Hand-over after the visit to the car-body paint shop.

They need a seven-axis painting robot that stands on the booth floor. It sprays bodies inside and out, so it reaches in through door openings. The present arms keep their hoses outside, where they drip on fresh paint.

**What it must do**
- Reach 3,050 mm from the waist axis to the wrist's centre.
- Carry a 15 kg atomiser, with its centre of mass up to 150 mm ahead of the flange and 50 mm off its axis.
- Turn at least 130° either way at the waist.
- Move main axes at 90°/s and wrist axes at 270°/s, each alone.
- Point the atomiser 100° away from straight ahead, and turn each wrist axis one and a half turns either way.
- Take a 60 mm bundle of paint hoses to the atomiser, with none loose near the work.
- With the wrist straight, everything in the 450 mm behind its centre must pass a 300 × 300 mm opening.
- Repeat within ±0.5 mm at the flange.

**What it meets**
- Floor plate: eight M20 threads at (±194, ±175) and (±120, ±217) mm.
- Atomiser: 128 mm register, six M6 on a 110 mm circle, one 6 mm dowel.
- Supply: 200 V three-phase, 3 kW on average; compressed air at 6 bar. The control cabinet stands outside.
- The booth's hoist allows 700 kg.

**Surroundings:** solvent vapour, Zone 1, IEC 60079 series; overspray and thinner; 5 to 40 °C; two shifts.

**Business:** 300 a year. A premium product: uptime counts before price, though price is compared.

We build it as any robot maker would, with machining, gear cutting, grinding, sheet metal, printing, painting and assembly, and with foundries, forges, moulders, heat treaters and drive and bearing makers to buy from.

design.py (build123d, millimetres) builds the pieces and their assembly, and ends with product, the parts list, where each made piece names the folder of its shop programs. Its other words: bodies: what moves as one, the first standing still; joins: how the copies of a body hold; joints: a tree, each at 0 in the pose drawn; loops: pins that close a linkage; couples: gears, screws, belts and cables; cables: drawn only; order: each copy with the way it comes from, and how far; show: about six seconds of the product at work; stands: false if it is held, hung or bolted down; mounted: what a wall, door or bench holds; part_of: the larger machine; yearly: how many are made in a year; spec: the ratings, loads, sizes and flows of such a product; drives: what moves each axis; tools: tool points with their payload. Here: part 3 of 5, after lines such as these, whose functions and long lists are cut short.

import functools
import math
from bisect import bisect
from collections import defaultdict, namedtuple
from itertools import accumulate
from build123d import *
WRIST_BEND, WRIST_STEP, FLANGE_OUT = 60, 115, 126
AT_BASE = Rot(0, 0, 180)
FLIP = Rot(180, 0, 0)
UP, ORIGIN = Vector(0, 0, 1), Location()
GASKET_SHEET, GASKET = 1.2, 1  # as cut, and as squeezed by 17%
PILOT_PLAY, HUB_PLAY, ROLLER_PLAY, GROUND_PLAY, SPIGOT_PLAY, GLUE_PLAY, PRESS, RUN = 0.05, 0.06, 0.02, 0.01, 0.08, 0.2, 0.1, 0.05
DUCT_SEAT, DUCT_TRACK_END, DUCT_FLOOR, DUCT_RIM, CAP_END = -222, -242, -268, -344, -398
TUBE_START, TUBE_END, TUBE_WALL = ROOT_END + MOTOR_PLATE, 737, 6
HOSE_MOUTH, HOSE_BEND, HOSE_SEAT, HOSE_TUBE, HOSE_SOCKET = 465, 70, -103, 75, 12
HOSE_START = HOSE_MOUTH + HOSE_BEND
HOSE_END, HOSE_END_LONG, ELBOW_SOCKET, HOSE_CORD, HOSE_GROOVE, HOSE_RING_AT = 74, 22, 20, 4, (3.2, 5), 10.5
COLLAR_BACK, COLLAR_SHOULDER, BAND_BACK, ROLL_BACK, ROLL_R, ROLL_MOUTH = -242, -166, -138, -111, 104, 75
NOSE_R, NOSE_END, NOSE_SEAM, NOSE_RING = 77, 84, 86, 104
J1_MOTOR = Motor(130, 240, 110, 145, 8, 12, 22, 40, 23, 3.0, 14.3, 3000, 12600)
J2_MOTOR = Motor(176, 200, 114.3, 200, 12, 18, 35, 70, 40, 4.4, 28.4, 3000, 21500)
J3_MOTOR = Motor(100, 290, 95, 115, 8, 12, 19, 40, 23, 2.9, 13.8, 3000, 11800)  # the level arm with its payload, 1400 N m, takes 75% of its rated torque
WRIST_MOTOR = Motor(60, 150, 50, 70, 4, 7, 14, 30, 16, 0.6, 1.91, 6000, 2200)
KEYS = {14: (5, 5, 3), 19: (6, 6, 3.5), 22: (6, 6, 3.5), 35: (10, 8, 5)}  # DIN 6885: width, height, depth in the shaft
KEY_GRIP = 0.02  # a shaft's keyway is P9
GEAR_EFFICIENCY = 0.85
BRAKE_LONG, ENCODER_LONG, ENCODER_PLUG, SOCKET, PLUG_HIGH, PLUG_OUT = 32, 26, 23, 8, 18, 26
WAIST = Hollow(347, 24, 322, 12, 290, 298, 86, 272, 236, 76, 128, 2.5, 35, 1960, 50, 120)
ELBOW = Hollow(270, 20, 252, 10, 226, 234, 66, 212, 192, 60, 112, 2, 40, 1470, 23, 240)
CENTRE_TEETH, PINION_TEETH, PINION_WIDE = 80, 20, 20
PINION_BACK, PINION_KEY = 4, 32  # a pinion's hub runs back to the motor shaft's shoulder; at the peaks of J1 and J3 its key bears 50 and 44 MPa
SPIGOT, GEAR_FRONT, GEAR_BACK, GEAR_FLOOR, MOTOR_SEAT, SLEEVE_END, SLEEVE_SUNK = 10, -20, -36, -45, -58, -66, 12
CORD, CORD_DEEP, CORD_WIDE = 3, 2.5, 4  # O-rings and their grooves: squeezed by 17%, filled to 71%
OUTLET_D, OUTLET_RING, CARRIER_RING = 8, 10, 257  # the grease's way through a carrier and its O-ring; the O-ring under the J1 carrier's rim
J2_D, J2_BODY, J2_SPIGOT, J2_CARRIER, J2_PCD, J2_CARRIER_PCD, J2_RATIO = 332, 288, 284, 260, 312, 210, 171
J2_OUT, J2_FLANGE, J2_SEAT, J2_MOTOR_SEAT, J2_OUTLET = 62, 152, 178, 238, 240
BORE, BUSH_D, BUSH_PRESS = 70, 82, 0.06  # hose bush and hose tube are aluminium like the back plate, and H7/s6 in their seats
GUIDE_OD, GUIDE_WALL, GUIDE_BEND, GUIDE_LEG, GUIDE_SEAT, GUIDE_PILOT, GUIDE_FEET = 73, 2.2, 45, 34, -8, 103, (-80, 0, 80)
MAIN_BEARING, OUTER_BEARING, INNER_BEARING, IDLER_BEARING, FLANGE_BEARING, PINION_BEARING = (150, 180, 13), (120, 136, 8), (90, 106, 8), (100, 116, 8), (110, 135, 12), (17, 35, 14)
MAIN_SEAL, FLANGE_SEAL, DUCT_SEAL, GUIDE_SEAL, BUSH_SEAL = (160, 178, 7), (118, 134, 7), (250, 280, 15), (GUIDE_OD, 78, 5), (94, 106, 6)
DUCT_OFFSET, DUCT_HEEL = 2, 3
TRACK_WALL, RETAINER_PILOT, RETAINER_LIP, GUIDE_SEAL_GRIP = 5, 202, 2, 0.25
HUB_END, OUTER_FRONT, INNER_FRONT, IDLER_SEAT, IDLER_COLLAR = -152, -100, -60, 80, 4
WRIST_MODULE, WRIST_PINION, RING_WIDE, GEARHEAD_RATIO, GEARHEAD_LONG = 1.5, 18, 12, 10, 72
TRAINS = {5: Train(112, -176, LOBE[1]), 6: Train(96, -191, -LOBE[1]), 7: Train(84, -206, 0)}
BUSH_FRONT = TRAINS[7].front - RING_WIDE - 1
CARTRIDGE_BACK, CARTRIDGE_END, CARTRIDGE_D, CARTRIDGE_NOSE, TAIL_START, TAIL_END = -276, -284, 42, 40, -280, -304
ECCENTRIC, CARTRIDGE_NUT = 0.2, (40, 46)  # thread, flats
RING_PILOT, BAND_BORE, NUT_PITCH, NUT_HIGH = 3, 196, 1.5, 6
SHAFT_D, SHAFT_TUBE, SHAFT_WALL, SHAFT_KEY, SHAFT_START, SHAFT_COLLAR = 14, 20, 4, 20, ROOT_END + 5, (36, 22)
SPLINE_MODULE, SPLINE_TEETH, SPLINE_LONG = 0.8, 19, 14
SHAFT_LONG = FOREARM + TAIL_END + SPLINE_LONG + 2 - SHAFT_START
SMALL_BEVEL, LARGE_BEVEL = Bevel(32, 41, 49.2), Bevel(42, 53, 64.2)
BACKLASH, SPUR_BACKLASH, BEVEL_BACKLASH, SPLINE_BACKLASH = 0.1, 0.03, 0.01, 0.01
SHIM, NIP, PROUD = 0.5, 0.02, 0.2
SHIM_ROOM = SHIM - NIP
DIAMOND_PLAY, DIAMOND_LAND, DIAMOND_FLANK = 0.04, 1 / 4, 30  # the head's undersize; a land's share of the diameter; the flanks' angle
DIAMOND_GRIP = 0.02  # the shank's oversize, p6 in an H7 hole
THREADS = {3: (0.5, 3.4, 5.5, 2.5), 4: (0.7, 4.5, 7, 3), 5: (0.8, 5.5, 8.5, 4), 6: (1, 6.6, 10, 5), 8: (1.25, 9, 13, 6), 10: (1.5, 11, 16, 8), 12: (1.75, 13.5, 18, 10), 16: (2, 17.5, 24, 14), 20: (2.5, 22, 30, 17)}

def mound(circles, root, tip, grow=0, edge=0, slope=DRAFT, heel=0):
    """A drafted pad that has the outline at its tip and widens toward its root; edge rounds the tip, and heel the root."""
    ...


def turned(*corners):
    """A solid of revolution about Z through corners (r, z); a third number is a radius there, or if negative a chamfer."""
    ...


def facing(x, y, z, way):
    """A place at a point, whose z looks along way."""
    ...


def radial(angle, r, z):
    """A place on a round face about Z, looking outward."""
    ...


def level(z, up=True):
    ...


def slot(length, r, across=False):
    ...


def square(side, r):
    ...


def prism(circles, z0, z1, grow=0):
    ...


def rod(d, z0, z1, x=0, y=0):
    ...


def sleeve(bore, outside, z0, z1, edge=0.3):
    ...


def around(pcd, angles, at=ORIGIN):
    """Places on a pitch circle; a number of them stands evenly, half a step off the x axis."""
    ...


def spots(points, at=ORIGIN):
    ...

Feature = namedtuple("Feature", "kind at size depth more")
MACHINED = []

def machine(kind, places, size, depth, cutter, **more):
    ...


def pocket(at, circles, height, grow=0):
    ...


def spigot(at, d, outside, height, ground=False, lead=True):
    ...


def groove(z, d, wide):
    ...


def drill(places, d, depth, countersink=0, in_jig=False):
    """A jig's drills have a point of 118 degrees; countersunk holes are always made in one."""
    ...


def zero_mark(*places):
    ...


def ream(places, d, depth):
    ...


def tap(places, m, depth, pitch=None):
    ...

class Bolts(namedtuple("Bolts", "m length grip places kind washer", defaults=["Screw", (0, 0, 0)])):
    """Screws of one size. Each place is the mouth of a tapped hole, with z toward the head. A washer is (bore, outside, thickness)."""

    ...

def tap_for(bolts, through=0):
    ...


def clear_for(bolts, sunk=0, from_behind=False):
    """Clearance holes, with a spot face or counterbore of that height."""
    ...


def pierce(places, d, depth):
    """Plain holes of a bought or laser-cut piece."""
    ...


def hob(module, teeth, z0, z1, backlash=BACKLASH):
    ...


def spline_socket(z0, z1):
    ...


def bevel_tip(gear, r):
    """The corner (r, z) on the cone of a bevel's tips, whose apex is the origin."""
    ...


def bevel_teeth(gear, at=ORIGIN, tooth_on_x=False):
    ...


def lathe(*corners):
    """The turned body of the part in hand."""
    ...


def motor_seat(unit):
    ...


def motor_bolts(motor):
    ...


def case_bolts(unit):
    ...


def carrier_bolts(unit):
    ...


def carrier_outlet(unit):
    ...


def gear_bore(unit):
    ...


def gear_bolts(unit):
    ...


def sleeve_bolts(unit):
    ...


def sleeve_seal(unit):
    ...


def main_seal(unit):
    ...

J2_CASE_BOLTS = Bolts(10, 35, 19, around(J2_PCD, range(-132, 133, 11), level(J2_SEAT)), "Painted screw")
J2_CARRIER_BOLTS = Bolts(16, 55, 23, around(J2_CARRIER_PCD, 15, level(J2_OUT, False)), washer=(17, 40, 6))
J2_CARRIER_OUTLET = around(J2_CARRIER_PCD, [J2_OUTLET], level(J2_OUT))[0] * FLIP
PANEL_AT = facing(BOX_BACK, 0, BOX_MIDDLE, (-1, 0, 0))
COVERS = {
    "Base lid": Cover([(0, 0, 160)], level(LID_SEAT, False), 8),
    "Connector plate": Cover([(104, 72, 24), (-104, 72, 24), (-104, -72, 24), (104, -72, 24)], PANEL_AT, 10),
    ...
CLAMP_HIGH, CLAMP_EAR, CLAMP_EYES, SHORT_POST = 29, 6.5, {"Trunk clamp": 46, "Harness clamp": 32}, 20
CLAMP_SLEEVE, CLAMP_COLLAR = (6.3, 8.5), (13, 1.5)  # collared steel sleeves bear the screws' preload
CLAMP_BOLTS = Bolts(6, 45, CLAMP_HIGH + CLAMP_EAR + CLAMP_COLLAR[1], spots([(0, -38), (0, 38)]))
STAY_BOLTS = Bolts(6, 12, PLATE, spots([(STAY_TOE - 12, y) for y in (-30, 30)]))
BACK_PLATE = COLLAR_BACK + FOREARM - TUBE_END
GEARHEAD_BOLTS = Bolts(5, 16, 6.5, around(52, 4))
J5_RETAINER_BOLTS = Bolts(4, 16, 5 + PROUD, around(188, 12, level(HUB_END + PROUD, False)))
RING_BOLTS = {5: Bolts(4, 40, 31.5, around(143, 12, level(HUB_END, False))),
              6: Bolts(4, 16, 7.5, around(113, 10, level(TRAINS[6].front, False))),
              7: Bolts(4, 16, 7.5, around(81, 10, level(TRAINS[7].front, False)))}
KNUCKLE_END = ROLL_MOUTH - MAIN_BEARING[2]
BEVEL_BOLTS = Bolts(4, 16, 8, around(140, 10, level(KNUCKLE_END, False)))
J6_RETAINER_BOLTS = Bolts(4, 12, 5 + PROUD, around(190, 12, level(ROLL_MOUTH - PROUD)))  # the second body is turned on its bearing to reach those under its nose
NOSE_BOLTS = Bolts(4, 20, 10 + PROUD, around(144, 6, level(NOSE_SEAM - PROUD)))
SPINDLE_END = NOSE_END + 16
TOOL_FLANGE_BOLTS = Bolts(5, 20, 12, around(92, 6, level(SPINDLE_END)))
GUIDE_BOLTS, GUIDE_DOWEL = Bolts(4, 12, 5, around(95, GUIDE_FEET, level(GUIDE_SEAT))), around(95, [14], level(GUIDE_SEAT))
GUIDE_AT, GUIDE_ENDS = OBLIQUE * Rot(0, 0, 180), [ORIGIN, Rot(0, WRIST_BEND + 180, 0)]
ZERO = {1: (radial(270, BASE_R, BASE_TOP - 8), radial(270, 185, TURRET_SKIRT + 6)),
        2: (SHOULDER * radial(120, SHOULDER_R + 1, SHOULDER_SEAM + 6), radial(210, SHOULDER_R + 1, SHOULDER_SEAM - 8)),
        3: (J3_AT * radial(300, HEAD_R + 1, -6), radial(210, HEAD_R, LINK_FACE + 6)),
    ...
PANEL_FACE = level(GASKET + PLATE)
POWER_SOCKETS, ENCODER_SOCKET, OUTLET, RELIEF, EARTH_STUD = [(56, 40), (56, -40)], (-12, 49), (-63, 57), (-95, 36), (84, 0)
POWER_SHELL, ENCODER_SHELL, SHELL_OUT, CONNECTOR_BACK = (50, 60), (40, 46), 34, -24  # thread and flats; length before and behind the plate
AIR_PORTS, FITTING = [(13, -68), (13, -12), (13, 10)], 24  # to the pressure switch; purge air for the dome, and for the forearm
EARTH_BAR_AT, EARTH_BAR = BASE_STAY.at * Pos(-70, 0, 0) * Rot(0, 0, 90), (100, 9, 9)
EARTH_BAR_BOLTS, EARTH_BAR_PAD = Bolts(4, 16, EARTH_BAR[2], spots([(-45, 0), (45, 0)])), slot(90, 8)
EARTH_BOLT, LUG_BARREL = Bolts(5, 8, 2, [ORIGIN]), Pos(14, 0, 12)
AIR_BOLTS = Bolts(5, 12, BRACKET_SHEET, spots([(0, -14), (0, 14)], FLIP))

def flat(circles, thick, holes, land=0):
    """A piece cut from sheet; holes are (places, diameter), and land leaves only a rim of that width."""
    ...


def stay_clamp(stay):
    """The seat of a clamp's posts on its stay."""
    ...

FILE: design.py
def make_hose_tube():
    back, front = ([(r, end + way * z) for r, z in [(BORE / 2, 0), (HOSE_END / 2 - 1, 0), (HOSE_END / 2, 3), (HOSE_END / 2, HOSE_END_LONG), (HOSE_TUBE / 2, HOSE_END_LONG + 0.5)]]
                   for end, way in ((HOSE_START + 3, 1), (TUBE_END + HOSE_SOCKET, -1)))
    with BuildPart() as tube:
        lathe(*back, *front[::-1])
    return tube.part


def shim(bearing_size):
    return flat([(0, 0, bearing_size[0] / 2 + 2.5)], SHIM, [([ORIGIN], bearing_size[0] + 0.3)])


def make_outer_shim():
    return shim(OUTER_BEARING)


def make_inner_shim():
    return shim(INNER_BEARING)


def make_idler_shim():
    return shim(IDLER_BEARING)


def make_flange_shim():
    return shim(FLANGE_BEARING)


def make_main_shim():
    return shim(MAIN_BEARING)


# ---------------------------------------------------------------- gears and sleeves of J1, J3 and J4
def keyway(d, z0, z1):
    wide, high, sunk = KEYS[d]
    reach = d / 2 + high - sunk + 0.3
    machine("broach", [level(z0)], wide, z1 - z0, Solid.make_box(reach, wide, z1 - z0, Plane((0, -wide / 2, 0))), reach=reach)


def key_place(d, z):
    return facing(d / 2 - KEYS[d][2], 0, z, (1, 0, 0))


def centre_gear(unit):
    tip, hole = unit.module * (CENTRE_TEETH / 2 + 1), gear_bore(unit) / 2
    with BuildPart() as gear:
        lathe((hole, GEAR_BACK, -0.8), (tip, GEAR_BACK), (tip, GEAR_FRONT), (hole, GEAR_FRONT, -0.8))
        clear_for(gear_bolts(unit))
        hob(unit.module, CENTRE_TEETH, GEAR_BACK, GEAR_FRONT)
    return gear.part


def motor_pinion(unit, motor):
    tip, hub = (unit.module * (PINION_TEETH / 2 + k) for k in (1, -1.5))
    r, back, front = motor.shaft / 2, motor.out - PINION_WIDE + 0.5, motor.out + 0.5
    with BuildPart() as pinion:
        lathe((r, PINION_BACK, -0.5), (hub, PINION_BACK, -0.5), (hub, back), (tip, back), (tip, front), (r, front, -0.5))
        keyway(motor.shaft, PINION_BACK, front)
        hob(unit.module, PINION_TEETH, back, front)
    return pinion.part


def cable_sleeve(unit):
    r, neck = unit.sleeve / 2, unit.length - SLEEVE_SUNK
    with BuildPart() as tube:
        lathe((r - 3.5, SLEEVE_END, -1), (r, SLEEVE_END, -1), (r, neck), (r + 16, neck), (r + 16, neck + 5, -0.5), (r - 3.5, neck + 5, -2))
        clear_for(sleeve_bolts(unit))
    return tube.part


def make_waist_centre_gear():
    return centre_gear(WAIST)


def make_elbow_centre_gear():
    return centre_gear(ELBOW)


def make_waist_pinion():
    return motor_pinion(WAIST, J1_MOTOR)


def make_elbow_pinion():
    return motor_pinion(ELBOW, J3_MOTOR)


def make_waist_cable_sleeve():
    return cable_sleeve(WAIST)


def make_elbow_cable_sleeve():
    return cable_sleeve(ELBOW)


# ---------------------------------------------------------------- turned pieces of the wrist
def ring_gear(axis, hole, hub, track=0):
    """hub: the corners from the teeth's front face round to the bore; track: the length of a seal's track behind the teeth."""
    train, r = TRAINS[axis], BUSH_SEAL[0] / 2
    tip, back = WRIST_MODULE * (train.teeth / 2 + 1), train.front - RING_WIDE
    behind = [(r - 1, back - track), (r, back - track + 2), (r, back)] if track else []
    with BuildPart() as gear:
        lathe((hole / 2, back - track, -0.5), *behind, (tip, back), (tip, train.front), *hub)
        clear_for(RING_BOLTS[axis], 4.5 + track)
        hob(WRIST_MODULE, train.teeth, back, train.front, SPUR_BACKLASH)
    return gear.part


def make_j5_ring_gear():
    r, pilot = (OUTER_BEARING[1] - GROUND_PLAY) / 2, HUB_END + RING_PILOT
    return ring_gear(5, 131, [(79, TRAINS[5].front), (79, HUB_END, -0.5), (r, HUB_END), (r, pilot, -0.4), (65.5, pilot, -0.3)])


def make_j6_ring_gear():
    r, face = (OUTER_BEARING[0] + GROUND_PLAY) / 2, TRAINS[6].front
    return ring_gear(6, 101, [(62.5, face), (62.5, HUB_END + RING_PILOT - SHIM_ROOM), (r, HUB_END + RING_PILOT - SHIM_ROOM, -0.4), (r, face), (50.5, face)])


def make_j7_ring_gear():
    r, face = (INNER_BEARING[0] + GROUND_PLAY) / 2, TRAINS[7].front
    return ring_gear(7, BORE, [(47.5, face), (47.5, TRAINS[6].front - SHIM_ROOM), (r, TRAINS[6].front - SHIM_ROOM, -0.4), (r, face), (BORE / 2, face)], BUSH_SEAL[2] + 3)


def make_outer_sleeve():
    r, hole, end = OUTER_BEARING[0] / 2, INNER_BEARING[1] / 2, TRAINS[6].front
    with BuildPart() as tube:
        lathe((hole, end, -0.4), (r, end, -0.4), (r, OUTER_FRONT + SHIM), (62.5, OUTER_FRONT + SHIM), (62.5, -48), (LARGE_BEVEL.outer, -46), bevel_tip(LARGE_BEVEL, LARGE_BEVEL.outer),
              bevel_tip(LARGE_BEVEL, LARGE_BEVEL.inner), (LARGE_BEVEL.inner - 0.6, bevel_tip(LARGE_BEVEL, LARGE_BEVEL.inner)[1]), (50.5, -34), (50.5, INNER_FRONT), (hole, INNER_FRONT))
        tap_for(RING_BOLTS[6])
        bevel_teeth(LARGE_BEVEL)
    return tube.part


def small_bevel_rim(apex=0, way=1):
    """Corners of a small bevel's blank, from its back to its bore, by the lead-in and the track of the hose guide's seal."""
    toe, track = bevel_tip(SMALL_BEVEL, SMALL_BEVEL.inner), GUIDE_SEAL[1] / 2
    return [(r, apex + way * z) for r, z in [(SMALL_BEVEL.outer, -36), bevel_tip(SMALL_BEVEL, SMALL_BEVEL.outer), toe, (track + 1, toe[1]), (track, -27), (track, -GUIDE_LEG - 1), (BORE / 2, -GUIDE_LEG - 1)]]


def make_inner_sleeve():
    r, end = INNER_BEARING[0] / 2, TRAINS[7].front
    with BuildPart() as tube:
        lathe((BORE / 2, end, -0.5), (r, end, -0.4), (r, INNER_FRONT + SHIM), (47.5, INNER_FRONT + SHIM), (47.5, -38), *small_bevel_rim())
        tap_for(RING_BOLTS[7])
        bevel_teeth(SMALL_BEVEL)
    return tube.part


def make_j6_bevel():
    tips = [(r, -z) for r, z in (bevel_tip(LARGE_BEVEL, LARGE_BEVEL.inner), bevel_tip(LARGE_BEVEL, LARGE_BEVEL.outer))]
    bearing = IDLER_SEAT - 2 * IDLER_BEARING[2] - IDLER_COLLAR
    with BuildPart() as gear:
        lathe((50.5, 34), (LARGE_BEVEL.inner - 0.6, tips[0][1]), *tips, (LARGE_BEVEL.outer, 49), (78, 49, -1), (78, KNUCKLE_END, -0.4),
              (IDLER_BEARING[1] / 2, KNUCKLE_END, -0.4), (IDLER_BEARING[1] / 2, bearing), (55.5, bearing), (55.5, 52), (50.5, 46))
        clear_for(BEVEL_BOLTS, 5)
        bevel_teeth(LARGE_BEVEL, FLIP, tooth_on_x=True)
    return gear.part


def make_idler_bevel():
    r, front = IDLER_BEARING[0] / 2, IDLER_SEAT - IDLER_BEARING[2]
    back = front - IDLER_COLLAR + SHIM_ROOM
    with BuildPart() as idler:
        lathe(*small_bevel_rim(way=-1)[::-1], (SMALL_BEVEL.outer, 58), (r, 58), (r, back), (52.5, back), (52.5, front), (r, front), (r, WRIST_STEP - 36), *small_bevel_rim(WRIST_STEP))
        bevel_teeth(SMALL_BEVEL, FLIP, tooth_on_x=True)
        bevel_teeth(SMALL_BEVEL, level(WRIST_STEP))
    return idler.part


def make_flange_spindle():
    r, shoulder = FLANGE_BEARING[0] / 2, NOSE_END - FLANGE_BEARING[2] - SHIM
    with BuildPart() as spindle:
        lathe(*small_bevel_rim(way=-1)[::-1], (SMALL_BEVEL.outer, shoulder - 5), (58.5, shoulder - 5, -0.5), (58.5, shoulder), (r, shoulder), (r, SPINDLE_END, -0.5), (BORE / 2, SPINDLE_END, -0.5))
        tap_for(TOOL_FLANGE_BOLTS)
        bevel_teeth(SMALL_BEVEL, FLIP, tooth_on_x=True)
    return spindle.part


def make_tool_flange():
    r, neck, face = FLANGE_BEARING[0] / 2 + PILOT_PLAY / 2, FLANGE_SEAL[0] / 2, level(FLANGE_OUT)
    with BuildPart() as flange:
        lathe((r, NOSE_END + SHIM_ROOM, -0.4), (neck - 1.5, NOSE_END + SHIM_ROOM), (neck, NOSE_END + 4), (neck, NOSE_RING + 1), (NOSE_R - 1, NOSE_RING + 1, -1), (NOSE_R - 1, FLANGE_OUT - 6, -1), (64, FLANGE_OUT - 6), (64, FLANGE_OUT, -1),
              (BORE / 2, FLANGE_OUT, -3), (BORE / 2, SPINDLE_END, -0.5), (r, SPINDLE_END))
        clear_for(TOOL_FLANGE_BOLTS, FLANGE_OUT - SPINDLE_END - TOOL_FLANGE_BOLTS.grip)
        tap(around(110, range(0, 360, 60), face), 6, 11)  # for the atomiser
        ream(around(110, [15], face), 6, 8)
        zero_mark(ZERO[7][1])
    return flange.part


def make_nose_ring():
    seal, pilot = NOSE_RING - FLANGE_SEAL[2], (FLANGE_BEARING[1] - PILOT_PLAY) / 2
    with BuildPart() as ring:
        lathe((64, NOSE_END, -0.4), (pilot, NOSE_END, -0.3), (pilot, NOSE_SEAM), (NOSE_R + 1, NOSE_SEAM, -0.6), (NOSE_R + 1, NOSE_RING, -0.6),
              (FLANGE_SEAL[1] / 2, NOSE_RING, -0.4), (FLANGE_SEAL[1] / 2, seal), (64, seal))
        groove(NOSE_END + 5, 2 * NOSE_R, 2)
        clear_for(NOSE_BOLTS, NOSE_RING - NOSE_BOLTS.heads[0].position.Z)
        zero_mark(ZERO[7][0])
    return ring.part


def make_j5_retainer():
    back = HUB_END + PROUD - J5_RETAINER_BOLTS.grip
    with BuildPart() as ring:
        lathe((84, back, -0.4), (97.8, back, -0.4), (97.8, HUB_END, -0.4), (84, HUB_END, -0.4))
        clear_for(J5_RETAINER_BOLTS)
    return ring.part


def make_j6_retainer():
    front, lip = ROLL_MOUTH + 10, ROLL_MOUTH - RETAINER_LIP
    with BuildPart() as ring:
        lathe((84, ROLL_MOUTH, -0.4), (RETAINER_PILOT / 2, ROLL_MOUTH), (RETAINER_PILOT / 2, lip), (ROLL_R, lip, -1), (ROLL_R, front, -2),
              (MAIN_SEAL[1] / 2, front, -0.5), (MAIN_SEAL[1] / 2, front - MAIN_SEAL[2]), (84, front - MAIN_SEAL[2]))
        clear_for(J6_RETAINER_BOLTS, 5)
        zero_mark(ZERO[6][0])
    return ring.part


def seal_track(size, long, lead):
    """The hard ring that a seal's lip runs on, with a lead-in of 30 degrees at z = 0."""
    r, hole = size[0] / 2, (size[0] + HUB_PLAY) / 2 - TRACK_WALL
    with BuildPart() as ring:
        lathe((hole, 0, -0.3), (r - lead * math.tan(math.radians(30)), 0), (r, lead), (r, long, -0.3), (hole, long, -0.5))
    return ring.part


def make_j5_seal_track():
    return seal_track(MAIN_SEAL, ROLL_BACK - HUB_END - MAIN_BEARING[2] - SHIM_ROOM, 4)


def make_j6_seal_track():
    return seal_track(MAIN_SEAL, 11 - SHIM_ROOM, 3)


def make_duct_seal_track():
    return seal_track(DUCT_SEAL, DUCT_TRACK_END - DUCT_FLOOR - 1, 6)


def plain_ring(hole, outside, z0, z1, edge=0.3):
    with BuildPart() as ring:
        lathe((hole / 2, z0, -edge), (outside / 2, z0, -edge), (outside / 2, z1, -edge), (hole / 2, z1, -edge))
    return ring.part


def make_wrist_band():
    with BuildPart() as band:
        add(plain_ring(BAND_BORE, 214, BAND_BACK, ROLL_BACK - 1, 1))
        zero_mark(ZERO[5][0])
    return band.part


def make_outer_spacer():
    return plain_ring(OUTER_BEARING[0] + 0.2, 125, HUB_END + RING_PILOT + OUTER_BEARING[2] + SHIM_ROOM, OUTER_FRONT - OUTER_BEARING[2])


def make_inner_spacer():
    return plain_ring(INNER_BEARING[0] + 0.2, 95, TRAINS[6].front + INNER_BEARING[2] + SHIM_ROOM, INNER_FRONT - INNER_BEARING[2])


def make_hose_bush():
    r, socket, cup = (BUSH_D + BUSH_PRESS) / 2, (HOSE_END - BUSH_PRESS) / 2, BUSH_SEAL[1] / 2
    back, floor = COLLAR_BACK - BACK_PLATE, BUSH_FRONT - BUSH_SEAL[2]
    with BuildPart() as bush:
        lathe((socket, back, -1), (r, back, -0.5), (r, COLLAR_BACK), (r + 3, COLLAR_BACK), (r + 3, floor - 8), (cup + 3, floor - 8, -0.5), (cup + 3, BUSH_FRONT, -0.5), (cup, BUSH_FRONT, -0.5),
              (cup, floor), (cup - 4, floor), (cup - 4, floor - 3), (BORE / 2, floor - 3, -0.5), (BORE / 2, back + HOSE_SOCKET), (socket, back + HOSE_SOCKET))
    return bush.part


def cartridge_front(axis):
    """The front bearing stands right behind the pinion's teeth."""
    return TRAINS[axis].front - RING_WIDE - 3


def cartridge_body(axis):
    r, nose, hole, wide, front = CARTRIDGE_D / 2 + ECCENTRIC + 0.05, CARTRIDGE_NOSE / 2, PINION_BEARING[1] / 2, PINION_BEARING[2], cartridge_front(axis)
    thread, relief = CARTRIDGE_NUT[0], COLLAR_BACK - BACK_PLATE
    with BuildPart() as cartridge:
        lathe((hole, CARTRIDGE_END, -0.4), (thread / 2 - 1, CARTRIDGE_END), (thread / 2 - 1, CARTRIDGE_BACK), (thread / 2, CARTRIDGE_BACK + 1), (thread / 2, relief + 3), (r, relief + 3), (r, COLLAR_BACK),
              (23.5, COLLAR_BACK), (23.5, COLLAR_BACK + 4, -0.5), (nose, COLLAR_BACK + 4), (nose, front, -0.5), (hole, front, -0.4), (hole, front - wide),
              (15, front - wide), (15, CARTRIDGE_BACK + wide), (hole, CARTRIDGE_BACK + wide))
        groove(relief, thread - 2.3, 3)
        groove(COLLAR_BACK - 3, CARTRIDGE_D - 1, 3)
        MACHINED.append(Feature("thread", level(CARTRIDGE_BACK, False), thread, relief - CARTRIDGE_BACK, {"pitch": NUT_PITCH}))
        spigot(Pos(0, ECCENTRIC, COLLAR_BACK - 2) * FLIP, CARTRIDGE_D - ROLLER_PLAY, CARTRIDGE_D + 2, BACK_PLATE - 4, ground=True, lead=False)
        drill([radial(angle, thread / 2 - 1, CARTRIDGE_END + 3.5) for angle in (90, 270)], 3, 2)  # for the pin spanner
    return cartridge.part


def make_j5_pinion_cartridge():
    return cartridge_body(5)


def make_j6_pinion_cartridge():
    return cartridge_body(6)


def make_j7_pinion_cartridge():
    return cartridge_body(7)


def pinion_shaft(axis):
    tip, r, spline = WRIST_MODULE * (WRIST_PINION / 2 + 1), PINION_BEARING[0] / 2, SPLINE_MODULE * (SPLINE_TEETH / 2 + 1)
    front, shoulder, neck = TRAINS[axis].front + 1, cartridge_front(axis), TAIL_END + SPLINE_LONG
    back = front - RING_WIDE - 2
    with BuildPart() as shaft:
        lathe((0, TAIL_END), (spline, TAIL_END, -2), (spline, TAIL_START), (r, TAIL_START + 1), (r, shoulder), (10.5, shoulder), (10.5, back), (tip, back), (tip, front), (0, front))
        groove(neck, 13, TAIL_START - neck)  # the hob's run-out
        groove(CARTRIDGE_BACK - 1.1, 16.2, 1.1)  # DIN 471, 17 x 1
        hob(WRIST_MODULE, WRIST_PINION, back, front, SPUR_BACKLASH)
        hob(SPLINE_MODULE, SPLINE_TEETH, TAIL_END, neck, SPLINE_BACKLASH)
    return shaft.part


def make_j5_pinion_shaft():
    return pinion_shaft(5)


def make_j6_pinion_shaft():
    return pinion_shaft(6)


def make_j7_pinion_shaft():
    return pinion_shaft(7)


def make_drive_shaft():
    with BuildPart() as tube:
        with BuildSketch():
            Circle(SHAFT_TUBE / 2)
            Circle(SHAFT_TUBE / 2 - SHAFT_WALL, mode=Mode.SUBTRACT)
        extrude(amount=SHAFT_LONG)
        ream([FLIP], SHAFT_D, 33)
        pocket(facing(5, 0, 15, (1, 0, 0)), slot(38, 2.5, True), SHAFT_TUBE / 2 - 5)  # takes the key, and lets the collar close the end
        drill([level(SHAFT_LONG)], SPLINE_MODULE * (SPLINE_TEETH - 2), SPLINE_LONG + 14, countersink=17.5)
        spline_socket(SHAFT_LONG - SPLINE_LONG - 5, SHAFT_LONG)
    return tube.part


# ---------------------------------------------------------------- bought pieces
def screw(kind, m, length):
    """ISO 4762 cap screw, or ISO 7380 button head on covers and pads."""
    _, _, head, key = THREADS[m]
    button = kind in ("Cover screw", "Pad screw")
    high = 0.55 * m if button else m
    top = [(0.95 * m, 0), (0.95 * m, 0.1 * m), (0.75 * m, 0.36 * m), (0.42 * m, high)] if button else [(head / 2, 0), (head / 2, high, -0.1 * m)]
    with BuildPart() as bolt:
        add(turned((0, -length), (m / 2, -length, -0.1 * m), (m / 2, 0), *top, (0, high)))
        with BuildSketch(Plane.XY.offset(high)):
            RegularPolygon((0.62 * m if button else key) / 2, 6, major_radius=False)
        extrude(amount=-0.55 * high, mode=Mode.SUBTRACT)
    return bolt.part


def diamond_pin(d, length, shank):
    """A round shank, and a head that is relieved on both sides along x."""
    r, tight, land = (d - DIAMOND_PLAY) / 2, (d + DIAMOND_GRIP) / 2, d * DIAMOND_LAND / 2
    with BuildPart() as pin:
        add(turned((0, 0), (tight, 0, -0.5), (tight, shank), (r, shank), (r, length, -0.8), (0, length)))
        with BuildSketch(Plane.XY.offset(shank)):
            with Locations((land, math.sqrt(r ** 2 - land ** 2))):
                Rectangle(r, 2 * d, rotation=DIAMOND_FLANK, align=(Align.MIN, Align.CENTER))
            mirror(about=Plane.XZ)
            mirror(about=Plane.YZ)
        extrude(amount=length - shank, mode=Mode.SUBTRACT)
    return pin.part


def key(d, length, under=0):
    wide = KEYS[d][0] - under
    return prism(slot(length - wide, wide / 2, True), 0, KEYS[d][1])


def motor_key(motor):
    """Middle and length of the key on a motor's shaft."""
    length = {14: SHAFT_KEY, 35: 50}.get(motor.shaft, PINION_KEY)
    return motor.out - 3 - length / 2, length


def sockets(motor):
    """Places and sizes of the power socket and the encoder's."""
    return list(zip(spots([(0, side * (motor.plug / 2 + 5)) for side in (-1, 1)], level(-motor.length, False)), (motor.plug, min(motor.plug, ENCODER_PLUG))))


def motor_shell(motor, z0, z1):
    """A length of the square housing, relieved for the flange's screws."""
    with BuildPart() as shell:
        add(prism(square(motor.frame, motor.frame * (0.25 if motor.bolt > 8 else 0.1)), z0, z1))
        pierce(around(motor.pcd + 1.6 * motor.bolt, 4, level(-motor.flange)), 3.8 * motor.bolt, motor.length)
        pierce([level(z1)], motor.shaft + 5 + 2 * RUN, z1 - z0)
    return shell.part


def motor_stator(motor):
    back = ENCODER_LONG + BRAKE_LONG - motor.length
    with BuildPart() as stator:
        add([motor_shell(motor, back, 0), sleeve(motor.shaft + 6, motor.pilot - PILOT_PLAY, -1, 3)])
        pierce(around(motor.pcd, 4), THREADS[motor.bolt][1], motor.flange)
        add(rod(motor.frame * 0.5 + 1, back + 8 - RUN, -20 + RUN), mode=Mode.SUBTRACT)
    return stator.part


def motor_brake(motor):
    return motor_shell(motor, ENCODER_LONG - motor.length, ENCODER_LONG + BRAKE_LONG - motor.length)


def motor_encoder(motor):
    """The encoder's cap, with a socket for power and one for the signals."""
    with BuildPart() as cap:
        add(mound([(0, 0, motor.frame * 0.47)], ENCODER_LONG - motor.length, -motor.length, edge=3))
        add([at * rod(d, 0, SOCKET) for at, d in sockets(motor)])
        pierce([level(ENCODER_LONG - motor.length)], motor.shaft + 5 + 2 * RUN, 18)
    return cap.part


def motor_rotor(motor):
    r, end, back = motor.shaft / 2, 10 - motor.length, ENCODER_LONG + BRAKE_LONG + 8 - motor.length
    shoulder = PINION_BACK if motor.out == 40 else 3
    middle, length = motor_key(motor)
    with BuildPart() as rotor:
        add(turned((0, end), (r + 2.5, end), (r + 2.5, back), (motor.frame / 4, back), (motor.frame / 4, -20), (r + 2.5, -20), (r + 2.5, shoulder), (r, shoulder), (r, motor.out, -0.5), (0, motor.out)))
        add(key_place(motor.shaft, middle) * key(motor.shaft, length, KEY_GRIP), mode=Mode.SUBTRACT)
        pierce([level(motor.out)], 5, 14)
    return rotor.part


def motor_plug(d):
    """An angled, keyed plug; its cable leaves along x."""
    with BuildPart() as plug:
        add(mound([(0, 0, d / 2 + 2.5)], 0, PLUG_HIGH + d / 2, edge=3, slope=0))
        add(facing(0, 0, PLUG_HIGH, (1, 0, 0)) * rod(d * 0.6 + 1, 0, PLUG_OUT))
        pierce([level(SOCKET + 1)], d, SOCKET + 1)
    return plug.part


def cord_groove(inside, outside, z):
    add(sleeve(inside, outside, z - CORD_WIDE / 2, z + CORD_WIDE / 2), mode=Mode.SUBTRACT)


def face_groove(at, d):
    add(at * sleeve(d + CORD - CORD_WIDE, d + CORD + CORD_WIDE, -CORD_DEEP, 1), mode=Mode.SUBTRACT)


def grease_way(at, depth):
    pierce([at], OUTLET_D - 1, depth)
    face_groove(at, OUTLET_RING)


def reducer_case(unit):
    r, lip = unit.carrier / 2 + RUN, unit.length - 8
    with BuildPart() as case:
        add(turned((r - 8, -SPIGOT), ((unit.spigot - SPIGOT_PLAY) / 2, -SPIGOT, -1), ((unit.spigot - SPIGOT_PLAY) / 2, 0), (unit.d / 2, 0, -1), (unit.d / 2, unit.flange, -1), (unit.body / 2, unit.flange),
                   (unit.body / 2, lip, -1), (r + 8 - RUN, lip), (r + 8 - RUN, lip - 8), (r, lip - 8), (r, 30 + RUN), (r + 5, 30 + RUN), (r + 5, 10 - RUN), (r - 8, 10 - RUN)))
        cord_groove(unit.spigot - 2 * CORD_DEEP, unit.spigot + 1, -SPIGOT / 2)
        pierce(case_bolts(unit).heads, THREADS[unit.bolt][1], unit.flange)
    return case.part


def reducer_carrier(unit):
    r, hub, neck = unit.carrier / 2, unit.hub / 2 + RUN, unit.length - SLEEVE_SUNK
    with BuildPart() as carrier:
        add(turned((hub, -8), (r - 8, -8, -1), (r - 8, 10), (r + 5, 10), (r + 5, 30), (r, 30), (r, unit.length, -1), (unit.sleeve / 2 + 16.1, unit.length), (unit.sleeve / 2 + 16.1, neck),
                   (unit.sleeve / 2 + 0.5, neck), (unit.sleeve / 2 + 0.5, 20 + RUN), (hub + 4, 20 + RUN), (hub + 4, 8 - RUN), (hub, 8 - RUN)))
        cord_groove(unit.sleeve, unit.sleeve + 2 * CORD_DEEP, neck - 5)
        for bolts in (carrier_bolts(unit), sleeve_bolts(unit)):
            pierce(bolts.places, bolts.m, bolts.deep)
        grease_way(carrier_outlet(unit), unit.length + 8)
        if unit is WAIST:
            face_groove(level(unit.length), CARRIER_RING)
    return carrier.part


def reducer_input(unit):
    r, hole, pilot = unit.hub / 2, unit.sleeve / 2 + 2, (gear_bore(unit) - PILOT_PLAY) / 2
    with BuildPart() as hub:
        add(turned((hole, GEAR_FRONT - 8), (pilot, GEAR_FRONT - 8, -0.5), (pilot, GEAR_FRONT), (r, GEAR_FRONT, -0.5), (r, 8), (r + 4, 8), (r + 4, 20), (hole, 20)))
        pierce(gear_bolts(unit).places, 6, gear_bolts(unit).deep)
    return hub.part


def shoulder_reducer_case():
    r, lip, pilot = J2_CARRIER / 2 + RUN, J2_OUT + 10, (J2_SPIGOT - SPIGOT_PLAY) / 2
    with BuildPart() as case:
        add(turned((r + 8 - RUN, lip), (J2_BODY / 2, lip, -1), (J2_BODY / 2, J2_FLANGE), (J2_D / 2, J2_FLANGE, -1), (J2_D / 2, J2_SEAT, -1), (pilot, J2_SEAT), (pilot, J2_SEAT + SPIGOT, -1),
                   (r - 8, J2_SEAT + SPIGOT), (r - 8, 150 + RUN), (r + 5, 150 + RUN), (r + 5, 110 - RUN), (r, 110 - RUN), (r, lip + 8), (r + 8 - RUN, lip + 8)))
        cord_groove(J2_SPIGOT - 2 * CORD_DEEP, J2_SPIGOT + 1, J2_SEAT + SPIGOT / 2)
        pierce(J2_CASE_BOLTS.places, 10, J2_CASE_BOLTS.deep)
    return case.part

def shoulder_reducer_carrier():
    r = J2_CARRIER / 2
    with BuildPart() as carrier:
        add(turned((0, J2_OUT), (r, J2_OUT, -1), (r, 110), (r + 5, 110), (r + 5, 150), (r - 8, 150), (r - 8, 186), (28 + RUN, 186), (28 + RUN, 155), (16 + RUN, 155), (16 + RUN, 76 - RUN), (0, 76 - RUN)))
        pierce(J2_CARRIER_BOLTS.places, 16, J2_CARRIER_BOLTS.deep)
        grease_way(J2_CARRIER_OUTLET, 186 - J2_OUT)
    return carrier.part


def shoulder_reducer_input():
    with BuildPart() as gear:
        add(turned((0, 76), (16, 76), (16, 157), (28, 157), (28, 230, -1), (17.5, 230, -1), (17.5, J2_MOTOR_SEAT - J2_MOTOR.out), (0, J2_MOTOR_SEAT - J2_MOTOR.out)))
        add(Solid.make_box(20.8, 10, 62, Plane((0, -5, 168))), mode=Mode.SUBTRACT)
    return gear.part


def gearhead_case():
    with BuildPart() as case:
        add([rod(60, -48, 0), rod(40 - PILOT_PLAY, 0, 3), prism(square(60, 6), -GEARHEAD_LONG, -48)])
        add([rod(17 + 2 * RUN, -10, 3), rod(36 + 2 * RUN, -34 - RUN, -10 + RUN), rod(24 + 2 * RUN, -GEARHEAD_LONG, -30), rod(WRIST_MOTOR.pilot, -GEARHEAD_LONG, 3.5 - GEARHEAD_LONG)], mode=Mode.SUBTRACT)
        for bolts in (GEARHEAD_BOLTS, motor_bolts(WRIST_MOTOR).on(level(-GEARHEAD_LONG))):
            pierce(bolts.places, bolts.m, bolts.deep)
    return case.part


def gearhead_output():
    with BuildPart() as shaft:
        add(turned((0, -24), (18, -24), (18, -10), (8.5, -10), (8.5, 5), (SHAFT_D / 2 - 0.01, 5), (SHAFT_D / 2 - 0.01, 35, -0.8), (0, 35)))
        add(key_place(SHAFT_D, 20) * key(SHAFT_D, SHAFT_KEY, KEY_GRIP), mode=Mode.SUBTRACT)
    return shaft.part


def gearhead_input():
    mouth, floor = 4 - GEARHEAD_LONG, WRIST_MOTOR.out + 1 - GEARHEAD_LONG
    with BuildPart() as hub:
        add(turned((0, floor), (7, floor), (7, mouth, -0.5), (12, mouth), (12, -34), (18, -34), (18, -24 - RUN), (0, -24 - RUN)))
        add(Solid.make_box(9.3, 5, floor - mouth, Plane((0, -2.5, mouth))), mode=Mode.SUBTRACT)
    return hub.part


def bearing_ring(size, outer):
    hole, outside, wide = size
    play, high = RUN * outer, (outside - hole) / 2
    r, edge = hole / 2 + 0.42 * high + play, outside / 2 if outer else hole / 2
    return turned((edge, 0, -0.3), (edge, wide, -0.3), (r, wide), (r, 0.7 * wide + play), (r + 0.2 * high, 0.7 * wide + play), (r + 0.2 * high, 0.3 * wide - play), (r, 0.3 * wide - play), (r, 0))


def lip_seal(size):
    """Its back, with the dust lip, is at z = 0; its open side faces what it keeps in."""
    hole, outside, wide = size
    r, out = hole / 2, (outside + PRESS) / 2
    return turned((r, 0), (out, 0), (out, wide, -0.4), (out - 2, wide), (out - 2, 2), (r + 3, 2), (r + 2.5, wide - 1), (r, wide - 1), (r, wide - 2.5), (r + 1, 1.5), (r, 0.5))


def duct_seal():
    """Both lips lean out from a thin web, which bends as the track runs off centre."""
    hole, outside, wide = DUCT_SEAL
    r, heel, out = hole / 2, hole / 2 + DUCT_HEEL, (outside + PRESS) / 2
    return turned((r, 0), (r + 1, 0), (heel + 1, 3), (heel + 4, 0), (out, 0), (out, wide, -0.4), (out - 2, wide), (out - 2, 2), (heel + 4, 2), (heel + 1.5, 5),
                  (r + 2.5, wide - 1), (r, wide - 1), (r, wide - 2.5), (heel, 4), (r, 0.5))


def guide_seal():
    """Sits on the hose guide, with its lip outside."""
    r, out, wide = (GUIDE_SEAL[0] - GUIDE_SEAL_GRIP) / 2, GUIDE_SEAL[1] / 2, GUIDE_SEAL[2]
    return turned((r, 0), (out - 0.5, 0), (out, wide - 2), (out, wide - 1), (out - 0.8, wide - 1), (out - 1, 1.5), (r + 0.8, 1.5), (r + 0.8, wide), (r, wide))


def clamp_sleeve():
    (hole, outside), (collar, thick), top = CLAMP_SLEEVE, CLAMP_COLLAR, CLAMP_BOLTS.grip
    return turned((hole / 2, 0), (outside / 2, 0, -0.2), (outside / 2, top - thick), (collar / 2, top - thick), (collar / 2, top), (hole / 2, top))


def shaft_collar():
    """Slit along x; its two screws draw the slit shut."""
    outside, long = SHAFT_COLLAR
    heads = [facing(outside / 2 - 4.2, 3.5, z, (0, 1, 0)) for z in (long / 4, 3 * long / 4)]
    with BuildPart() as collar:
        add(sleeve(SHAFT_TUBE, outside, 0, long, 0.5))
        Box(outside, 1.5, long, align=(Align.MIN, Align.CENTER, Align.MIN), mode=Mode.SUBTRACT)
        add([at * rod(7.4, 0, outside) for at in heads], mode=Mode.SUBTRACT)
        add([at * screw("Screw", 4, 10) for at in heads])
    return collar.part


def circlip():
    """DIN 471, 17 x 1."""
    with BuildPart() as clip:
        with BuildSketch():
            Circle(10.3)
            with Locations((10, -3), (10, 3)):
                Circle(2)
                Circle(0.85, mode=Mode.SUBTRACT)
            Circle(8.1, mode=Mode.SUBTRACT)
            Rectangle(14, 2.4, align=(Align.MIN, Align.CENTER), mode=Mode.SUBTRACT)
        extrude(amount=1)
    return clip.part


def clamp_post(long):
    with BuildPart() as post:
        with BuildSketch():
            RegularPolygon(5, 6, major_radius=False)
        extrude(amount=long)
        add(rod(6, -8, 0))
        pierce([level(long)], 6, 12)
    return post.part


def earth_lug():
    with BuildPart() as lug:
        add([prism([(0, 0, 7), (14, 0, 3.5)], 0, 2), rod(6, 1, 12, 14)])
        pierce([level(2)], 5.3, 2)
    return lug.part


def screw_plug():
    with BuildPart() as plug:
        add(turned((0, -8), (5, -8, -0.6), (5, 0, -0.3), (0, 0)))
        with BuildSketch():
            RegularPolygon(2.5, 6, major_radius=False)
        extrude(amount=-4, mode=Mode.SUBTRACT)
    return plug.part


def fitting(hole, high=FITTING, thread=10, flats=17, stud=5):
    with BuildPart() as nipple:
        with BuildSketch():
            RegularPolygon(flats / 2, 6, major_radius=False)
        extrude(amount=min(high / 2, 12))
        add([rod(thread, -stud, 0), rod(flats - 3, 1, high)])
        if hole:
            pierce([level(high)], hole, high + stud)
    return nipple.part


def branch_fitting():
    with BuildPart() as branch:
        add([fitting(0, 8), prism(slot(12, 5.5), 6, FITTING)])
        pierce(BRANCH_SOCKETS, 6, FITTING - 8)
        pierce([level(10)], 7, 15)
    return branch.part


def lock_nut(thread, flats):
    with BuildPart() as nut:
        with BuildSketch():
            RegularPolygon(flats / 2, 6, major_radius=False)
            Circle(thread / 2, mode=Mode.SUBTRACT)
        extrude(amount=NUT_HIGH)
    return nut.part


def receptacle(thread, flats):
    """Goes through the plate from behind, up to its sealed hexagon at z = 0. The leads are potted in its tail; a key clocks the plug."""
    with BuildPart() as socket:
        with BuildSketch():
            RegularPolygon(flats / 2, 6, major_radius=False)
        extrude(amount=-NUT_HIGH)
        add(turned((0, CONNECTOR_BACK), (thread / 2, CONNECTOR_BACK, -1), (thread / 2, SHELL_OUT, -1), (thread / 2 - 3.5, SHELL_OUT), (thread / 2 - 3.5, 14), (0, 14)))
        add(rod(4, 10, SHELL_OUT - 2, 0, 4 - thread / 2))
    return socket.part


def earth_bar():
    with BuildPart() as bar:
        Box(*EARTH_BAR, align=(Align.CENTER, Align.CENTER, Align.MIN))
        pierce(EARTH_BAR_BOLTS.heads, THREADS[4][1], EARTH_BAR[2])
        pierce(EARTH_WAYS, 4.5, 7)
    return bar.part


def air_block(wide, high, deep, ports, gauge=False, riser=None):
    """A block of the purge unit, with its back on the bracket."""
    with BuildPart() as block:
        Box(wide, high, deep, align=(Align.CENTER, Align.CENTER, Align.MIN))
        chamfer(block.edges().filter_by(Axis.Y), 3)
        if riser:
            add(riser)
        pierce(AIR_BOLTS.places, 5, AIR_BOLTS.deep)
        if ports:
            pierce(ports + [Pos(0, 8, deep)] * gauge, 10, 10)
    return block.part


EARTH_WAYS, BRANCH_SOCKETS = spots([(6.5 * k - 36, 0) for k in range(12)], level(EARTH_BAR[2])), spots([(-6, 0), (6, 0)], level(FITTING))
VALVE_PORTS = [facing(-34, 100, 71, (0, 1, 0)), *(facing(48, 0, z, (1, 0, 0)) for z in (18, 42, 66))]  # outlet, purge air, holding air, pilot
SWITCH_PORTS, SWITCH_LEAD = [facing(0, 27, 36, (0, 1, 0))], facing(0, 27, 12, (0, 1, 0))
REGULATOR_PORTS = [facing(0, 52, z, (0, 1, 0)) for z in (18, 52)]
GAUGE_AT = Pos(0, 8, 68)


def purge_valve():
    return air_block(96, 56, 80, VALVE_PORTS, riser=Solid.make_box(28, 73, 80, Plane((-48, 27, 0))))


def gauge():
    return turned((0, -8), (5, -8), (5, 0), (21, 0, 2), (21, 14), (19, 14), (19, 12), (0, 12))


# ---------------------------------------------------------------- the list of pieces
BLUE, GREY = "#0a6cd6 paint", "#b9bfbf paint"
A356, IRON, SHEET, BAR, GEAR_STEEL, SHAFT_STEEL, STAINLESS = ("aluminium A356", "ductile iron", "aluminium 5052-H32", "aluminium 6061-T6",
                                                              "case-hardening steel 16MnCr5", "alloy steel 42CrMo4", "stainless steel 304")
MADE = [
    (IRON, BLUE, ["Base", "Turret"]),
    (A356, BLUE, ["Turret cover", "Motor dome", "Cable duct", "Shoulder cap", "Lower arm", "Short link", "Forearm root", "Forearm tube"]),
    (A356, GREY, ["Wrist collar", "First wrist body", "Second wrist body"]),
    (SHEET, BLUE, ["Arm cover", "Head cover", "Elbow cover", "Bend cover", "Root cover"]),
    ("mild steel S235", BLUE, ["Base lid", "Connector plate"]),
    ("mild steel S235", "black paint", ["Air bracket"]),
    ("rubber FKM", "black rubber", [f"{name} gasket" for name in (*COVERS, "Turret cover", "Motor dome", "Shoulder cap")]),
    (STAINLESS, "stainless steel", ["Large pad", "Small pad", "Zero plate", "Nose ring", "Outer shim", "Inner shim", "Idler shim", "Flange shim", "Main shim"]),
    ("stainless steel 420", "stainless steel", ["Tool flange"]),
    ("stainless steel 420", "ground steel", ["Duct seal track", "J5 seal track", "J6 seal track"]),
    (BAR, BLUE, ["Motor plate"]),
    (BAR, GREY, ["Wrist back plate"]),
    ("steel C45", GREY, ["J6 retainer"]),
    (BAR, "aluminium", ["Outer spacer", "Inner spacer"]),
    (GEAR_STEEL, "steel", ["Waist centre gear", "Elbow centre gear", "Waist pinion", "Elbow pinion", *(f"J{axis} {gear}" for gear in ("ring gear", "pinion shaft") for axis in TRAINS)]),
    (SHAFT_STEEL, "steel", ["Outer sleeve", "Inner sleeve", "J6 bevel", "Idler bevel", "Flange spindle"]),
    ("steel C45", "steel", ["Waist cable sleeve", "Elbow cable sleeve", "Drive shaft", "J5 retainer", *(f"J{axis} pinion cartridge" for axis in TRAINS)]),
    (BAR, "white paint", ["Wrist band"]),
    (BAR, "aluminium", ["Hose bush", "Hose tube"]),
    (A356, "aluminium", ["Hose guide"]),
    ("PA12 static-dissipative", "black plastic", ["Hose elbow"]),
    ("PA12", "white plastic", ["Harness clamp", "Harness clamp cap", "Trunk clamp", "Trunk clamp cap"]),
    ("mild steel S235", "zinc steel", ["Base stay", "Turret stay"]),
]
PIECES = {name: {"folder": name.lower().replace(" ", "_"), "material": material, "finish": finish} for material, finish, names in MADE for name in names}
SHAPES = {name: globals()["make_" + entry["folder"]] for name, entry in PIECES.items()}
PLACES, PLACE_OF, BODIES = defaultdict(list), {}, defaultdict(list, base=[])
JOINS, JOINTS, LOOPS, COUPLES, DRIVES, PLUGS = [], [], [], [], [], {}
PURGE_INLET, PURGE_OUTLET = spots([AIR_PORTS[1], OUTLET], AT_BASE * PANEL_AT * PANEL_FACE)
SLEEVES = {6: "outer sleeve", 7: "inner sleeve"}


def female(places, d, depth, pitch=None):
    return [{"male": False, "d": d, "pitch": pitch or THREADS[d][0], "from": list(p.position), "to": list((p * level(-depth)).position)} for p in places]


def male(places, d, depth, pitch):
    return [{**thread, "male": True} for thread in female(places, d, depth, pitch)]


def tapped(*groups):
    return [thread for bolts in groups for thread in female(bolts.places, bolts.m, bolts.deep)]


def bought(name, shape, what, finish=None, material=None, grams=None, threads=None):
    """Enters a bought piece; shape is its function with the arguments."""
    entry = {"bought": what, "finish": finish, "material": material, "grams": grams, "threads": threads}
    PIECES[name], SHAPES[name] = {k: v for k, v in entry.items() if v}, functools.partial(*shape)
    return name


def place(name, on, at):
    PLACES[name].append(at)
    copy = f"{name}-{len(PLACES[name])}"
    BODIES[on].append(copy)
    PLACE_OF[copy] = at
    return copy


def way(at, sign=1):
    return list(at.z_axis.direction * sign)


def step(what, at, sign=1, travel=80):
    """One step of the assembly: what comes in along the z of a place."""
    return {"put": [what] if isinstance(what, str) else list(what), "from": way(at, sign), "travel": travel}


def fit(name, on, at, sign=1, travel=80, host=None, join="press"):
    copy = place(name, on, at)
    if host:
        JOINS.append([copy, host, join])
    return step(copy, at, sign, travel)


def singly(many):
    """The copies of a step, one after the other."""
    return [{**many, "put": [copy]} for copy in many["put"]]


def group(name, steps, at, sign=1, travel=200):
    return [{"group": name, "steps": [{"put": steps[0]["put"]}, *steps[1:]]}, step("@" + name, at, sign, travel)]


def screws(bolts, on, at):
    size = f"M{bolts.m}x{bolts.length}"
    standard, finish = {"Screw": ("ISO4762", None), "Painted screw": ("ISO4762", BLUE), "Cover screw": ("ISO7380", BLUE), "Pad screw": ("ISO7380", "stainless steel")}[bolts.kind]
    name = bought(f"{bolts.kind} {size}", (screw, bolts.kind, bolts.m, bolts.length), f"{standard} {size}", finish)
    return step([place(name, on, at * head * level(bolts.washer[2])) for head in bolts.heads], at * bolts.places[0], 1, bolts.length + 5)


def screws_on_washers(bolts, on, at):
    (hole, outside, thick), label = bolts.washer, "{}x{}x{}".format(*bolts.washer)
    name = bought(f"Washer {label}", (sleeve, hole, outside, 0, thick), f"hardened washer {label}, 300 HV", BLUE if bolts.kind == "Painted screw" else "blackened steel", "steel",
                  round(0.0062 * (outside ** 2 - hole ** 2) * thick))
    return [step([place(name, on, at * head) for head in bolts.heads], at * bolts.places[0], 1, bolts.length + 5), screws(bolts, on, at)]


def gasket(name, on, face, travel=80):
    """Drawn as cut, so that it reaches into both faces that squeeze it."""
    return fit(f"{name} gasket", on, face * level((GASKET - GASKET_SHEET) / 2), 1, travel)


def o_ring(d, on, at, sign, cord=CORD):
    return fit(bought(f"O-ring {d:g}x{cord}", (Solid.make_torus, (d + cord) / 2, cord / 2), f"ORING {d:g}x{cord}"), on, at, sign, 25)


def nut(name, size, on, at, finish="nickel", material="brass"):
    thread, flats = size
    grams = round(0.008 * (0.866 * flats ** 2 - 0.785 * thread ** 2) * NUT_HIGH)
    return fit(bought(name, (lock_nut, *size), f"lock nut M{thread}x{NUT_PITCH}, {material}", finish, material, grams, female([level(NUT_HIGH)], thread, NUT_HIGH, NUT_PITCH)), on, at, 1, 50)


def earth(on, at):
    lug = bought("Earth lug", (earth_lug,), "ring terminal M5 for the earth wire", "brass", "brass", 4)
    return [fit(lug, on, at, 1, 170), screws(EARTH_BOLT, on, at) | {"travel": 170}]


def cover(name, on, at):
    face = at * COVERS[name].at
    return [gasket(name, on, face), fit(name, on, face * level(GASKET)), screws(COVERS[name].bolts, on, at)]


def pads(name, pad, places, on, at):
    return [s for p in places for s in (fit(name, on, at * p, travel=20), screws(pad.bolts(p), on, at))]


def clamp(name, on, at, post=0, travel=300):
    """Saddle and cap, on two posts if it stands off its seat."""
    posts, seat_at = [], at * level(post)
    if post:
        bought(f"Standoff M6x{post}", (clamp_post, post), f"hexagon standoff M6x{post}, male and female", "zinc", "steel", round(0.65 * post), male([ORIGIN], 6, 8, 1) + female([level(post)], 6, 12))
        posts = [fit(f"Standoff M6x{post}", on, at * p, 1, travel) for p in CLAMP_BOLTS.places]
    bought("Clamp sleeve", (clamp_sleeve,), "collared compression sleeve {} x {} x {}".format(*CLAMP_SLEEVE, CLAMP_BOLTS.grip), "zinc", "steel", 7)
    sleeves = step([place("Clamp sleeve", on, seat_at * p) for p in CLAMP_BOLTS.places], seat_at, 1, travel)
    return [*posts, fit(name, on, seat_at, 1, travel), fit(f"{name} cap", on, seat_at, 1, travel), sleeves, screws(CLAMP_BOLTS, on, seat_at) | {"travel": travel}]


def trunk_clamp(name, stay, on, at, travel):
    foot = at * stay.at
    saddle = clamp("Trunk clamp", on, foot * stay_clamp(stay), SHORT_POST, 60)
    return [*group(name, [fit(name, on, foot), *saddle], foot, 1, travel), screws(STAY_BOLTS, on, foot) | {"travel": travel}]


def face_ring(d, on, at):
    return o_ring(d, on, at * level(-CORD_DEEP / 2), 1)


def seal(size, on, at, sign, housing, lip="rubber FKM"):
    """The z of its place looks toward the grease or air that it keeps in. PTFE is taken where it runs dry or meets thinner."""
    # Its sprung lip is drawn as it lies on the track, without its undersize
    label = "x".join(map(str, size))
    return fit(bought(f"Seal {label}", (lip_seal, size), f"rotary shaft seal {label} with dust lip, {lip}", "black rubber", lip), on, at, sign, 30, housing)


def hose_guide(on, at, housing):
    label, guide = "x".join(map(str, GUIDE_SEAL)), fit("Hose guide", on, at)
    name = bought(f"Seal {label}", (guide_seal,), f"sprung rotary seal {label}, outside lip, PTFE", "black rubber", "PTFE")
    seals = [fit(name, on, at * end * level(GUIDE_LEG, False), -1, 12, guide["put"][0]) for end in GUIDE_ENDS]
    return [*dowels(3, 10, [at * p * level(-6) for p in GUIDE_DOWEL], on, housing), *group(f"{on} hose guide", [guide, *seals], at, 1, 150), screws(GUIDE_BOLTS, on, at) | {"travel": 120}]


def bearing(size, kind, outer_on, inner_on, at, sign=1, travel=160):
    label, grams = "x".join(map(str, size)), round(0.0026 * (size[1] ** 2 - size[0] ** 2) * size[2])
    rings = [bought(f"Bearing {label} {side} ring", (bearing_ring, size, side == "outer"), f"{kind} {label}", "ground steel", "bearing steel", grams) for side in ("outer", "inner")]
    return step([place(rings[0], outer_on, at), place(rings[1], inner_on, at)], at, sign, travel)


def keyed(d, length, on, at, shaft):
    label = f"{KEYS[d][0]}x{KEYS[d][1]}x{length}"
    return fit(bought(f"Key {label}", (key, d, length), f"parallel key DIN 6885 A {label}", "steel", "steel C45"), on, at, 1, 12, shaft)


def plugs_for(places, on, name="Painted plug", sunk=1.5):
    bought(name, (screw_plug,), "taper screw plug DIN 906 M10x1", BLUE if name == "Painted plug" else "blackened steel", "steel", 4, male([ORIGIN], 10, 8, 1))
    return [fit(name, on, p * level(-sunk), 1, 15) for p in places]


def blanks(places, on):
    name = bought("Blanking plug", (turned, (0, -8), (4, -8), (4, 0), (11, 0), (11, 2.5, 1.5), (3, 2.5), (3, 0.5), (0, 0.5)), "nylon blanking screw M8", "white plastic", "PA6", 1, male([ORIGIN], 8, 8, 1.25))
    return step([place(name, on, p) for p in places], places[0], 1, 15)


def fittings(places):
    name = bought("Air fitting", (fitting, 6), "push-in fitting M10x1 for 6 mm tube, bored through", "brass", "brass", 18, male([ORIGIN], 10, 5, 1))
    return [fit(name, "base", p, 1, 12) for p in places]


def dowels(d, length, places, on, host):
    name = bought(f"Dowel {d}x{length}", (turned, (0, 0), (d / 2, 0, -0.5), (d / 2, length, -0.5), (0, length)), f"ISO2338 {d}x{length}")
    return [fit(name, on, p, 1, 30, host) for p in places]


def dowel_pair(d, length, sunk, mouths, on, host):
    """A diamond pin in the first hole, with its relief toward the round dowel in the second."""
    first, second = (p * level(-sunk) for p in mouths)
    name = bought(f"Diamond pin {d}x{length}", (diamond_pin, d, length, sunk), f"diamond locating pin {d}x{length}, hardened, press-fit shank {d} p6 x {sunk}", "ground steel", "steel",
                  round(0.005 * d ** 2 * length))
    at = Location(Plane(first.position, x_dir=second.position - first.position, z_dir=first.z_axis.direction))
    return [*dowels(d, length, [second], on, host), fit(name, on, at, 1, 30, host)]


def hinge(name, on, moves, at, reach=None):
    JOINTS.append({"name": name, "type": "hinge", "on": on, "moves": moves, "at": list(at.position), "axis": way(at), **({"range": reach} if reach else {})})


def couple(follows, drive, ratio, between, **kind):
    COUPLES.append({"follows": follows, "drive": drive, "ratio": ratio, "between": between, **kind})


def servo(axis, label, motor, on, at, ratio, speed, limit, turn=0, plugs=0):
    """A motor with its key and plugs. limit: the rated torque that the gearing bears."""
    what = f"AC servo motor 200 V {motor.kw} kW, {motor.torque} N m, {motor.top_rpm} rpm at most, with 24 V brake and safety-rated absolute encoder, geared for 4096 turns, without battery"
    stator = bought(f"{label} motor stator", (motor_stator, motor), what, "black paint", "aluminium", round(0.56 * motor.grams))
    brake = bought(f"{label} motor brake", (motor_brake, motor), what, "dark grey paint", "steel", round(0.15 * motor.grams))
    encoder = bought(f"{label} motor encoder", (motor_encoder, motor), what, "black plastic", "aluminium", round(0.04 * motor.grams), [thread for p, d in sockets(motor) for thread in male([p * level(SOCKET)], d, SOCKET, 1)])
    rotor = bought(f"{label} motor rotor", (motor_rotor, motor), what, "steel", "steel", round(0.25 * motor.grams), female([level(motor.out)], 5, 14))
    plug_names = [bought(f"Motor plug M{d}", (motor_plug, d), f"angled circular plug M{d}, keyed", "nickel", "zinc", 3 * d, female([FLIP], d, SOCKET + 1, 1)) for _, d in sockets(motor)]
    spins, turned_at = f"J{axis} rotor", at * Rot(0, 0, turn)
    pair = [place(stator, on, at), place(rotor, spins, turned_at)]
    hinge(spins, on, spins, at)
    rated = min(round(motor.torque * ratio * GEAR_EFFICIENCY), limit)
    DRIVES.append({"joint": f"J{axis}", "by": pair, "rated": rated, "peak": round(2.5 * rated), "speed": speed, "brake": True, **({"with": f"J{axis - 1}"} if axis > 5 else {})})
    PLUGS[axis] = [at * p * Rot(0, 0, plugs) for p, _ in sockets(motor)]
    middle, length = motor_key(motor)
    return [step([*pair, place(brake, on, at), place(encoder, on, at)], at), keyed(motor.shaft, length, spins, turned_at * key_place(motor.shaft, middle), pair[1]), step([place(name, on, p) for name, p in zip(plug_names, PLUGS[axis])], at, -1, 15)]


def hollow_drive(axis, label, unit, motor, housing, on, at, carries, out, sign, speed, plugs=0):
    """Steps for the reducer and for the motor of J1, J3 or J4. The case is on one body, the carrier on the other."""
    what, centre = f"hollow cycloidal reducer {unit.d}, {unit.ratio}:1, {unit.torque} N m, with main bearings", f"J{axis} centre gear"
    parts = [place(bought(f"{label} reducer {part}", (shape, unit), what, finish, "bearing steel", round(1000 * unit.kg * share), threads), owner, out if owner == carries else at) for part, shape, finish, share, threads, owner in (
        ("case", reducer_case, "blackened steel", 0.24, None, on),
        ("carrier", reducer_carrier, "steel", 0.71, tapped(carrier_bolts(unit), sleeve_bolts(unit)), carries),
        ("input", reducer_input, "steel", 0.05, tapped(gear_bolts(unit)), centre))]
    hinge(centre, on, centre, at)
    gear = fit(f"{label} centre gear", centre, at, -1)
    reducer = [step(parts, at), seal(main_seal(unit), on, at * level(unit.length - 8, False), -1, parts[0], "PTFE"), gear, screws(gear_bolts(unit), centre, at),
               o_ring(unit.sleeve - 2 * (CORD - CORD_DEEP), carries, out * level(unit.length - SLEEVE_SUNK - 5), 1), fit(f"{label} cable sleeve", carries, out, 1, 170), screws(sleeve_bolts(unit), carries, out),
               o_ring(unit.spigot - 2 * CORD_DEEP, on, at * level(-SPIGOT / 2), -1), face_ring(OUTLET_RING, carries, out * carrier_outlet(unit))]
    if unit is WAIST:
        reducer.append(face_ring(CARRIER_RING, carries, out * level(unit.length)))
    motor_at, stage, spins = at * motor_seat(unit), CENTRE_TEETH / PINION_TEETH, f"J{axis} rotor"
    shaft_at = motor_at * Rot(0, 0, 180 / PINION_TEETH)
    drive = servo(axis, f"J{axis}", motor, on, motor_at, unit.ratio * stage, speed, unit.torque, 180 / PINION_TEETH, plugs)
    pinion = fit(f"{label} pinion", spins, shaft_at, 1, 30)
    washer = bought("Shaft end washer", (sleeve, 5.5, 28, 0, 2), "shaft end washer 5.5 x 28 x 2", "blackened steel", "steel", 9)
    drive += [pinion, fit(washer, spins, shaft_at * level(motor.out + 0.5), 1, 10), screws(Bolts(5, 12, 2.5, [level(motor.out)]), spins, shaft_at)]
    couple(centre, f"J{axis}", sign * unit.ratio, [parts[2], parts[1]], unit=True)
    couple(spins, centre, -stage, pinion["put"] + gear["put"])
    return ([seal(sleeve_seal(unit), on, at * level(GEAR_FLOOR - 8), 1, housing), *group(f"J{axis} reducer", reducer, at), screws(case_bolts(unit), on, at)],
            [*group(f"J{axis} motor", drive, at, -1, 520), screws(motor_bolts(motor), on, motor_at)])
